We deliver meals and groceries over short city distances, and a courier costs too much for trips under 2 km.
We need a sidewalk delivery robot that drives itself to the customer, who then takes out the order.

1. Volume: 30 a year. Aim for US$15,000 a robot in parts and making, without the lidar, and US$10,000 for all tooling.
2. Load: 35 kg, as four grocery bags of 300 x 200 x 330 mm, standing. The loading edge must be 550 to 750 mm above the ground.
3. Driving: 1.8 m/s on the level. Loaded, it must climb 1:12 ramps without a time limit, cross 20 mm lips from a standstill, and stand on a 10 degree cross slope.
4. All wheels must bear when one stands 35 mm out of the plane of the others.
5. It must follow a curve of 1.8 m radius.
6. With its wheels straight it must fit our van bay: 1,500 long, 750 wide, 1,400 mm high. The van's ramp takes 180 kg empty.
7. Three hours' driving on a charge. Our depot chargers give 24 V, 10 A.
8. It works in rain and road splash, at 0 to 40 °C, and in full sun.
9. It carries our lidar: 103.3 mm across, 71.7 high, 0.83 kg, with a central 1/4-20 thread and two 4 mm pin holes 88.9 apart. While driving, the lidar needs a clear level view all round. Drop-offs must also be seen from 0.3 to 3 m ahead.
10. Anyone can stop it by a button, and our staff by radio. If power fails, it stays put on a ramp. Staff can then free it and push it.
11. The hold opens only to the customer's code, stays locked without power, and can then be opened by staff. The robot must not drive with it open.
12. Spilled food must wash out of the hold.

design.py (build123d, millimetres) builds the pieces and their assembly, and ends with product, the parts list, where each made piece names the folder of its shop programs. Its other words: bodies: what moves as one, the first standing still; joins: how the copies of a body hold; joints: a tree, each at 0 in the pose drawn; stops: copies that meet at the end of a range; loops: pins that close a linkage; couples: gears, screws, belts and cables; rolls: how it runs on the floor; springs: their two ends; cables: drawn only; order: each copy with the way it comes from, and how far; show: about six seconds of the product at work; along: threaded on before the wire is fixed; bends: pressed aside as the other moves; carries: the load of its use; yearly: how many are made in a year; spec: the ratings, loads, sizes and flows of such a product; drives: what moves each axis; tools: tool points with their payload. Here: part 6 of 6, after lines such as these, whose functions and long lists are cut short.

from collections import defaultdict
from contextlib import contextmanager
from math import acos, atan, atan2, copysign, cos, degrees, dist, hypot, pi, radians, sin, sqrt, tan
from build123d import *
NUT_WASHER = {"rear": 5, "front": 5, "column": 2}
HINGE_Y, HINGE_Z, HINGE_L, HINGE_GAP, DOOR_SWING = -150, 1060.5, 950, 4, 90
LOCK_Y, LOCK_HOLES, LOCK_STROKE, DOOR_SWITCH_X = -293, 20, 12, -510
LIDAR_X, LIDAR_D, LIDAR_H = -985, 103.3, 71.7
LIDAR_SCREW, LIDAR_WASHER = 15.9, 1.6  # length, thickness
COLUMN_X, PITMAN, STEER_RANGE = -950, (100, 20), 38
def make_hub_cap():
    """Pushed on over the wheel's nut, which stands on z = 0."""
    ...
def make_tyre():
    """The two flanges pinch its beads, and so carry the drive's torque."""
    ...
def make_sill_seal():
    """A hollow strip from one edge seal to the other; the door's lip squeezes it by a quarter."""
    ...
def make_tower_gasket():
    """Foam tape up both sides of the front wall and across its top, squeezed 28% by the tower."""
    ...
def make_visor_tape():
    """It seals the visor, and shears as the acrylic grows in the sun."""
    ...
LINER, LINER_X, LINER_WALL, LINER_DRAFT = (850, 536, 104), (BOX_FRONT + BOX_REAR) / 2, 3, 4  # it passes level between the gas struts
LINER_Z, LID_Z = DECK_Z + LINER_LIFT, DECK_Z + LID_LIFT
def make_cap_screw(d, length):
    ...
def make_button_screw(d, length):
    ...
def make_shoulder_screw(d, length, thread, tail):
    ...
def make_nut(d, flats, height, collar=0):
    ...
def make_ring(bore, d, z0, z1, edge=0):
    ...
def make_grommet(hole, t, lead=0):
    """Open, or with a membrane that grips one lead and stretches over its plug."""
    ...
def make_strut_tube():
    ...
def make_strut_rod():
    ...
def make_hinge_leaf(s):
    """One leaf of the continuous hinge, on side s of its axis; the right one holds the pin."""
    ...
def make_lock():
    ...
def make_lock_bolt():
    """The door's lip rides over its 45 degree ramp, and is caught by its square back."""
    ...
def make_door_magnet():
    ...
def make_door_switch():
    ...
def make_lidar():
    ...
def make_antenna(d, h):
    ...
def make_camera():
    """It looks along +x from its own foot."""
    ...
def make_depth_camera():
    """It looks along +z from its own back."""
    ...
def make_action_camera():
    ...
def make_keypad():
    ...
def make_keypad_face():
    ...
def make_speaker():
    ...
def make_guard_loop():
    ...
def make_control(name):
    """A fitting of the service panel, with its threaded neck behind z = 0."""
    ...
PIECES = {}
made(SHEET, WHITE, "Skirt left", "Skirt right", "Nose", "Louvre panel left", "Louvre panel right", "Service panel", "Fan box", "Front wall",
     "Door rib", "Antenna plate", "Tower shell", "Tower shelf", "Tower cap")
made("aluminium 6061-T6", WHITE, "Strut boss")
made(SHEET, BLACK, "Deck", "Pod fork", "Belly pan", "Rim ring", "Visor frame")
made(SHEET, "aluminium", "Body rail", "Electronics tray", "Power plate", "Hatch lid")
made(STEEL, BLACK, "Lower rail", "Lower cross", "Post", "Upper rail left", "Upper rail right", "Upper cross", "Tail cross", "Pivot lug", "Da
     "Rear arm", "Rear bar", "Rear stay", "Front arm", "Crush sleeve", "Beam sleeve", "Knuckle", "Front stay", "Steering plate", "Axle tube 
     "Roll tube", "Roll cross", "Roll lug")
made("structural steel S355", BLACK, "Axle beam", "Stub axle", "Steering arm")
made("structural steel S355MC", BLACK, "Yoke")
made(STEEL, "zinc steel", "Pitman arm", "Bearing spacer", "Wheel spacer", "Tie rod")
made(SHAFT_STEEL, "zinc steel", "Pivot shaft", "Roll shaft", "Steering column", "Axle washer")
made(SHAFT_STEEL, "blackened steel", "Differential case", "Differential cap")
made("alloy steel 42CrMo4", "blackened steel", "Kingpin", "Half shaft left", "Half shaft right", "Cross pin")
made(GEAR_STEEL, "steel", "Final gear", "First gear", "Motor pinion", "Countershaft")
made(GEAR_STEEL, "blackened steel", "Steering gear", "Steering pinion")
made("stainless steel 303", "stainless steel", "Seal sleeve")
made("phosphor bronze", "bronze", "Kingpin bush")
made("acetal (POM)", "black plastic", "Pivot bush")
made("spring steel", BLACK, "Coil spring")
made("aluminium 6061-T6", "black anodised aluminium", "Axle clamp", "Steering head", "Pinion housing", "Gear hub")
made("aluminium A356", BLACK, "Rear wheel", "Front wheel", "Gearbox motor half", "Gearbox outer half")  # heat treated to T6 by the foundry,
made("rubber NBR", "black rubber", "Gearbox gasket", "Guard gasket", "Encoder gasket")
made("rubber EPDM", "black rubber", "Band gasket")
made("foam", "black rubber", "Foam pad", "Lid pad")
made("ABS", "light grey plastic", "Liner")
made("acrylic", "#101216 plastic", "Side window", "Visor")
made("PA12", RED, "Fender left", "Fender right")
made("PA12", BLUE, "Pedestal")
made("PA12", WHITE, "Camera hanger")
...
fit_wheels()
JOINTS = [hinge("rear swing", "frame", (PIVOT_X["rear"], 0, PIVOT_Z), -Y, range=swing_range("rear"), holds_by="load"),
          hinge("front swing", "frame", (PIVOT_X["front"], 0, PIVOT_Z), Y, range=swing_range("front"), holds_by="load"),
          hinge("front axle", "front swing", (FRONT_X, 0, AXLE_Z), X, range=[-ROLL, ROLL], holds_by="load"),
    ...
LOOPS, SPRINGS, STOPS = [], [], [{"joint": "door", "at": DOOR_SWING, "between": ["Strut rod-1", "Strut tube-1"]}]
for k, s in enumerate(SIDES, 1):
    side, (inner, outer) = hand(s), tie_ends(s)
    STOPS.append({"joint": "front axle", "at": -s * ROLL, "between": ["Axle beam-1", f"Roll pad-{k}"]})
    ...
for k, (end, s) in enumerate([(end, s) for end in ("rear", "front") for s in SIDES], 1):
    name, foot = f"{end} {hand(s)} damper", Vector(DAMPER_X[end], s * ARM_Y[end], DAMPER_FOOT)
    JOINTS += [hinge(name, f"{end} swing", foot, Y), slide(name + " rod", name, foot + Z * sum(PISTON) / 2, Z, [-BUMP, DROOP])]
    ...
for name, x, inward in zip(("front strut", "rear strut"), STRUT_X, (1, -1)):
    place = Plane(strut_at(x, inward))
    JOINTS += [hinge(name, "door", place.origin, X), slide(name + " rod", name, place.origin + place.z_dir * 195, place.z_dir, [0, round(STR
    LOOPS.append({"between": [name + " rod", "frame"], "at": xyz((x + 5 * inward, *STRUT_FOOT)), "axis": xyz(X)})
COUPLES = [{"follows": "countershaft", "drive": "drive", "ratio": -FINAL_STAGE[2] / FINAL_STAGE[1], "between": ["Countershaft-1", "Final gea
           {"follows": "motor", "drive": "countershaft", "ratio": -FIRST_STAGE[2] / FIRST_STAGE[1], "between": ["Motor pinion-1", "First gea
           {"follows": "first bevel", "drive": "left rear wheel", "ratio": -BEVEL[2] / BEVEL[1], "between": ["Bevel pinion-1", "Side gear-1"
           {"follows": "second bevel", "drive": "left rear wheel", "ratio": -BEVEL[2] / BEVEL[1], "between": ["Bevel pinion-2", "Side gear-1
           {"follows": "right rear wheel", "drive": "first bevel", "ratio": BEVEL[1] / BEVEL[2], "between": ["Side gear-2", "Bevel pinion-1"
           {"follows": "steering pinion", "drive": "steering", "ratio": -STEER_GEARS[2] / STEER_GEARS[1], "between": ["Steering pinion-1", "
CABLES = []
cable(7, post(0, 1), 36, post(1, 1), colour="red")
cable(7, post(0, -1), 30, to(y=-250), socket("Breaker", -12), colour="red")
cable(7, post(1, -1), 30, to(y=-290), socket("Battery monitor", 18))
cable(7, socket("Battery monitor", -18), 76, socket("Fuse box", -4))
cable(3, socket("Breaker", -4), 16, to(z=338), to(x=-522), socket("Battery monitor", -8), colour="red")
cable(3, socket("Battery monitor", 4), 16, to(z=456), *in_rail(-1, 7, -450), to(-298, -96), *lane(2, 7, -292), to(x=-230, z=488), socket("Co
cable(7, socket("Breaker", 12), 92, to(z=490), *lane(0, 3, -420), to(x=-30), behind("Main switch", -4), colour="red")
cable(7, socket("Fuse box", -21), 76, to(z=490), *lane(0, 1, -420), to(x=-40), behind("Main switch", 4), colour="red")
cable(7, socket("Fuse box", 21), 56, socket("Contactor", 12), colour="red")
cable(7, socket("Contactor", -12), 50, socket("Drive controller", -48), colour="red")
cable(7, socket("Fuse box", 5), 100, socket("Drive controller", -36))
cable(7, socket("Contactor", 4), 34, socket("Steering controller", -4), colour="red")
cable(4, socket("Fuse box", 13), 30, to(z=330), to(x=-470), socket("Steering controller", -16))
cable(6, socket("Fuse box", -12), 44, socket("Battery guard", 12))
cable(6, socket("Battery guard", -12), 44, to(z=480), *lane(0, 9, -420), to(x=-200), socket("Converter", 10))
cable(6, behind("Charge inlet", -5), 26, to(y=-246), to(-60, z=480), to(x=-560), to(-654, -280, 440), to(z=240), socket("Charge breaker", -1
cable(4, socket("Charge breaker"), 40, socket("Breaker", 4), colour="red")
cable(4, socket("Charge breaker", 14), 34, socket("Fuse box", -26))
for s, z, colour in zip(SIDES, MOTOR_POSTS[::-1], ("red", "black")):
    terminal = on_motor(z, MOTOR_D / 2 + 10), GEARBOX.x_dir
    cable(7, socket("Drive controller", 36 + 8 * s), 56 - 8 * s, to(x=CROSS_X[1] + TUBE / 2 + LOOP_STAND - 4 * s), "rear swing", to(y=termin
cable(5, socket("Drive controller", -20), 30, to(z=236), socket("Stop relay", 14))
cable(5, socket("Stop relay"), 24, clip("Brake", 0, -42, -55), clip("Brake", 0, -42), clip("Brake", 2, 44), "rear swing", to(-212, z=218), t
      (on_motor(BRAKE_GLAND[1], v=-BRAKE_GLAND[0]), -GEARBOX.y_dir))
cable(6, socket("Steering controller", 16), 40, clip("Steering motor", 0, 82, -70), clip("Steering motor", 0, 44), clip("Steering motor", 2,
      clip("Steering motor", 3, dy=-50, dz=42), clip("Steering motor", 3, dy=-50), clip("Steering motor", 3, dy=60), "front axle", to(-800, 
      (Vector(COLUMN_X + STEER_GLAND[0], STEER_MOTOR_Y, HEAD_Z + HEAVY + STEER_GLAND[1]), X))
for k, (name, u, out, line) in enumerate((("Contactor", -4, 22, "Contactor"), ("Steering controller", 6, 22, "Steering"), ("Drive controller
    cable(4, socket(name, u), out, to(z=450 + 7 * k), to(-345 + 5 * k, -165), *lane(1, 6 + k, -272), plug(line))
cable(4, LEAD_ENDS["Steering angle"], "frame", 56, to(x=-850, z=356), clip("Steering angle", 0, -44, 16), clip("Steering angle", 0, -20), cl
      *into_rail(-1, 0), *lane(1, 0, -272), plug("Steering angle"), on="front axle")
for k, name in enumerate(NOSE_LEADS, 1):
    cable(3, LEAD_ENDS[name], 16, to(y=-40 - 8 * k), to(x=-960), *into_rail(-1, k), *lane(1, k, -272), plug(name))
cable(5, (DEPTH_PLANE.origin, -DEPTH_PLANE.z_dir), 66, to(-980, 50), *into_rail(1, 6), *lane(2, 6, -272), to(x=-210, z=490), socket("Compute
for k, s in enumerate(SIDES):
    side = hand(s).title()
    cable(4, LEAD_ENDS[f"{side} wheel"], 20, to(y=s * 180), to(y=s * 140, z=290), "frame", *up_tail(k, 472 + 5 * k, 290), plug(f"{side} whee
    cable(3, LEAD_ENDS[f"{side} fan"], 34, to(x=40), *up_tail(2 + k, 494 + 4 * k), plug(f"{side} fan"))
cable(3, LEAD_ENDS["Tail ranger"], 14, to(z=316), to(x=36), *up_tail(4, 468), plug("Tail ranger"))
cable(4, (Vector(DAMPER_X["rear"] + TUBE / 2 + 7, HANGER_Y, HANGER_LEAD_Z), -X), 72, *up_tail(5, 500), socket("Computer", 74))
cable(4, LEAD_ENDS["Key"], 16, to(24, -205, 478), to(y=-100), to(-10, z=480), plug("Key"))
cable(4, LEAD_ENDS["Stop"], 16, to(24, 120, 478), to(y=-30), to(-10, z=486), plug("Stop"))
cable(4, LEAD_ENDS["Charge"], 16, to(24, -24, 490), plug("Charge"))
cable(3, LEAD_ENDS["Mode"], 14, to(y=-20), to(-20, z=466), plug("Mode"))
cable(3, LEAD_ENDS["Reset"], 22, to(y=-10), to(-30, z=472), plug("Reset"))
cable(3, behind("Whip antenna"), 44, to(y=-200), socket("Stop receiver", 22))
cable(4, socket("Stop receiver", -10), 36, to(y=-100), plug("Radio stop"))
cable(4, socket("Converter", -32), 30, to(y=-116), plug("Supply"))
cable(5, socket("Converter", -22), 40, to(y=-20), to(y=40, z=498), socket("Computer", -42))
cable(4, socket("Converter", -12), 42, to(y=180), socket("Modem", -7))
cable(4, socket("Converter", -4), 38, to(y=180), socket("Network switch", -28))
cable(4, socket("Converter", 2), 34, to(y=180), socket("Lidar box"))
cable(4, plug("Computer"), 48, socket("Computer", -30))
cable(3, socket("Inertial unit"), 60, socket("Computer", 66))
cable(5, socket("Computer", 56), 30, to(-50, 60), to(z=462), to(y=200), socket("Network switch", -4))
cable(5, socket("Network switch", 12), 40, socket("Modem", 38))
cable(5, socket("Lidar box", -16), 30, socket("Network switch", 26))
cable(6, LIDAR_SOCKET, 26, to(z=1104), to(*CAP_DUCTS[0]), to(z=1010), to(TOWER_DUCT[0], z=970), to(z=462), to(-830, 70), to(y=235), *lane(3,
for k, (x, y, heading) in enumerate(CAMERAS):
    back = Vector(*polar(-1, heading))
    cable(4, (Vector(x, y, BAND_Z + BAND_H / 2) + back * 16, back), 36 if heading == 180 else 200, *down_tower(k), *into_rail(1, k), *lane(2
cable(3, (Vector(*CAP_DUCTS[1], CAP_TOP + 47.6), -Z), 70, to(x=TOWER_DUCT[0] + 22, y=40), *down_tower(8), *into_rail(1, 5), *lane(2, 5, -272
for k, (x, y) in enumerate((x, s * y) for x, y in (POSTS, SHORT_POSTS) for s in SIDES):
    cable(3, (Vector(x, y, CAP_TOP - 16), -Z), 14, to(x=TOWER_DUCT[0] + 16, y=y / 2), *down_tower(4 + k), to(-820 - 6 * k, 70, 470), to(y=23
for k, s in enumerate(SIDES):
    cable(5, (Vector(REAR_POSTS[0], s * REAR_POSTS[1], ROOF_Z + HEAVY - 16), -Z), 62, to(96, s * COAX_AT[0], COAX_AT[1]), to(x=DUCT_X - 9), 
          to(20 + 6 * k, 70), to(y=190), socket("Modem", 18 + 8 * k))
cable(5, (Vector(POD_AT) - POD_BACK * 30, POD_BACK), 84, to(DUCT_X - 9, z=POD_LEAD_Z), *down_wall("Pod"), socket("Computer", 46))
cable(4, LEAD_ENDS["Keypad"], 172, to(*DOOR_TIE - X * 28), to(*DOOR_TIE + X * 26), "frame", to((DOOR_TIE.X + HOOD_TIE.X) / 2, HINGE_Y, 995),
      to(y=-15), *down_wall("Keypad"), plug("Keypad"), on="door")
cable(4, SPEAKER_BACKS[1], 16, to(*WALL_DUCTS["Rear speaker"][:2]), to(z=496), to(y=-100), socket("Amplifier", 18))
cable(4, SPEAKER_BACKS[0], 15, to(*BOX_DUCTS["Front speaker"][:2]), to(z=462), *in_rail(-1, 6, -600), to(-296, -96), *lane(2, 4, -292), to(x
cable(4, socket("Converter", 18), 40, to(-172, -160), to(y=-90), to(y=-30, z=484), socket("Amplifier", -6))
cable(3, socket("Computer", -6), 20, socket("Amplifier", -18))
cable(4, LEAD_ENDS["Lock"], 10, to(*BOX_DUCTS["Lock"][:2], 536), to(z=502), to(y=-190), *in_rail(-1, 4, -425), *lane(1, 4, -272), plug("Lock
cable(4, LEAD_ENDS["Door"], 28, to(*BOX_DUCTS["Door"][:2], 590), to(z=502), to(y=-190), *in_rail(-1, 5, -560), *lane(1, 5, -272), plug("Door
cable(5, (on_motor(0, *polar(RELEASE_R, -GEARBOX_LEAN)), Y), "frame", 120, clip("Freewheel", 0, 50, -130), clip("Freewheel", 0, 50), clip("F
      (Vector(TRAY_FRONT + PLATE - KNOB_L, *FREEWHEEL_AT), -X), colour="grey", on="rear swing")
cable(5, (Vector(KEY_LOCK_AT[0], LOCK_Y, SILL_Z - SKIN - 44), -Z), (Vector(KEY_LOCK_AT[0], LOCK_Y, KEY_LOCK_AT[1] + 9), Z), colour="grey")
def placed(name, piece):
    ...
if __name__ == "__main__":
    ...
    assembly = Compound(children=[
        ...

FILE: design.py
        *placed("Speaker", make_speaker()),  # Speaker
        *placed("Lock", make_lock()),  # Lock
        *placed("Lock bolt", make_lock_bolt()),  # Lock bolt
        *placed("Door switch", make_door_switch()),  # Door switch
        *placed("Door magnet", make_door_magnet()),  # Door magnet
        *placed("Sill seal", make_sill_seal()),  # Sill seal
        *placed("Grommet 16x2.28x5", make_grommet(16, 2.28, 5)),  # Grommet 16x2.28x5
        *placed("Fixed leaf", make_hinge_leaf(1)),  # Fixed leaf
        *placed("Moving leaf", make_hinge_leaf(-1)),  # Moving leaf
        *placed("Keypad", make_keypad()),  # Keypad
        *placed("Keypad face", make_keypad_face()),  # Keypad face
        *placed("Button screw M4x8", make_button_screw(4, 8)),  # Button screw M4x8
        *placed("Strut tube", make_strut_tube()),  # Strut tube
        *placed("Strut rod", make_strut_rod()),  # Strut rod
        *placed("Strut bolt", make_shoulder_screw(8, 10, 6, 9)),  # Strut bolt
        *placed("Tower gasket", make_tower_gasket()),  # Tower gasket
        *placed("Camera", make_camera()),  # Camera
        *placed("Visor tape", make_visor_tape()),  # Visor tape
        *placed("Depth camera", make_depth_camera()),  # Depth camera
        *placed("Button screw M4x12", make_button_screw(4, 12)),  # Button screw M4x12
        *placed("Grommet 44x4.76x6", make_grommet(44, 4.76, 6)),  # Grommet 44x4.76x6
        *placed("Grommet 16x4.76x3", make_grommet(16, 4.76, 3)),  # Grommet 16x4.76x3
        *placed("Antenna", make_antenna(33, 84)),  # Antenna
        *placed("Thin nut M16x1.5", make_nut(16, 24, 8)),  # Thin nut M16x1.5
        *placed("Short antenna", make_antenna(30, 58)),  # Short antenna
        *placed("Insert M5x8", make_ring(5, 6, -8, 0)),  # Insert M5x8
        *placed("Lidar", make_lidar()),  # Lidar
        *placed("Lidar window", make_ring(LIDAR_D - 12, LIDAR_D - 0.6, 19, 57)),  # Lidar window
        *placed("Lidar washer", make_ring(6.4, 18, 0, LIDAR_WASHER)),  # Lidar washer
        *placed("Lidar screw", make_cap_screw(6.35, LIDAR_SCREW)),  # Lidar screw
        *placed("Action camera", make_action_camera()),  # Action camera
        *placed("Grommet 16x5.32x4", make_grommet(16, 5.32, 4)),  # Grommet 16x5.32x4
        *placed("Grommet 16x5.32x5", make_grommet(16, 5.32, 5)),  # Grommet 16x5.32x5
        *placed("Guard loop", make_guard_loop()),  # Guard loop
        *placed("Key switch", make_control("Key switch")),  # Key switch
        *placed("Panel nut", make_nut(22, 27, 5)),  # Panel nut
        *placed("Main switch", make_control("Main switch")),  # Main switch
        *placed("Charge inlet", make_control("Charge inlet")),  # Charge inlet
        *placed("Mode switch", make_control("Mode switch")),  # Mode switch
        *placed("Thin nut M12x1", make_nut(12, 18, 6)),  # Thin nut M12x1
        *placed("Reset button", make_control("Reset button")),  # Reset button
        *placed("Stop button", make_control("Stop button")),  # Stop button
        *placed("Whip antenna", make_control("Whip antenna")),  # Whip antenna
        *placed("Button screw M5x20", make_button_screw(5, 20)),  # Button screw M5x20
        *placed("Tyre", make_tyre()),  # Tyre
        *placed("Hub washer", make_ring(13, 35, 0, NUT_WASHER["rear"])),  # Hub washer
        *placed("Hub cap", make_hub_cap()),  # Hub cap
        *placed("Bearing washer", make_ring(13, 20, 0, NUT_WASHER["column"])),  # Bearing washer
    ])

product = {
    "name": "Sidewalk delivery robot",
    "yearly": 30,
    "pieces": PIECES,
    "bodies": dict(BODIES),
    "joins": JOINS,
    "joints": JOINTS,
    "stops": STOPS,
    "loops": LOOPS,
    "couples": COUPLES,
    "springs": SPRINGS,
    "bends": [[f"Bump buffer-{k}", f"Damper case-{k}"] for k in range(1, len(SPRINGS) + 1)],
    "rolls": {"along": [-1, 0, 0], "wheels": [["drive", "Tyre-1"], ["drive", "Tyre-2"], ["left front wheel", "Tyre-3"], ["right front wheel", "Tyre-4"]], "driven_by": "drive"},
    # Drive: 2.08 N m x 21.0 x 0.94 at 2300 rpm. Steering: 0.19 N m x 71 x 0.7 x 4 x 0.96 at 3000 rpm.
    "drives": [{"joint": "drive", "by": ["Motor case-1", "Motor rotor-1"], "rated": 41, "peak": 100, "speed": 630, "brake": True},
               {"joint": "steering", "by": ["Steering gearmotor-1", "Steering output-1"], "rated": 36, "peak": 70, "speed": 60},
               {"joint": "lock", "by": ["Lock-1", "Lock bolt-1"], "rated": 50, "peak": 75, "speed": 30}],
    "tools": [{"on": "Liner-1", "at": [LINER_X, 0, LINER_Z + LINER_WALL], "payload_kg": 35}],
    "carries": [{"on": ["Liner-1"], "newtons": 350}],
    "cables": CABLES,
    "order": STEPS[0],
    "show": [{"move": {"drive": 360}, "seconds": 1},
             {"move": {"steering": STEER_RANGE}, "seconds": 0.7},
             {"move": {"steering": -STEER_RANGE}, "seconds": 1.3},
             {"move": {"steering": 0, "drive": 480, "front swing": 4, "front axle": 2.5}, "seconds": 0.7},
             {"move": {"drive": 600, "front swing": 0, "front axle": 0, "rear swing": 4.5}, "seconds": 0.4},
             {"move": {"drive": 660, "rear swing": 0}, "seconds": 0.3},
             {"move": {"lock": LOCK_STROKE}, "seconds": 0.4},
             {"move": {"door": DOOR_SWING}, "seconds": 1.1},
             {"move": {"door": 0}, "seconds": 0.8},
             {"move": {"lock": 0}, "seconds": 0.4}],
    "spec": {"grams": 140000, "size": [1350, 652, 1269], "volts": 24, "watts": 650},
}
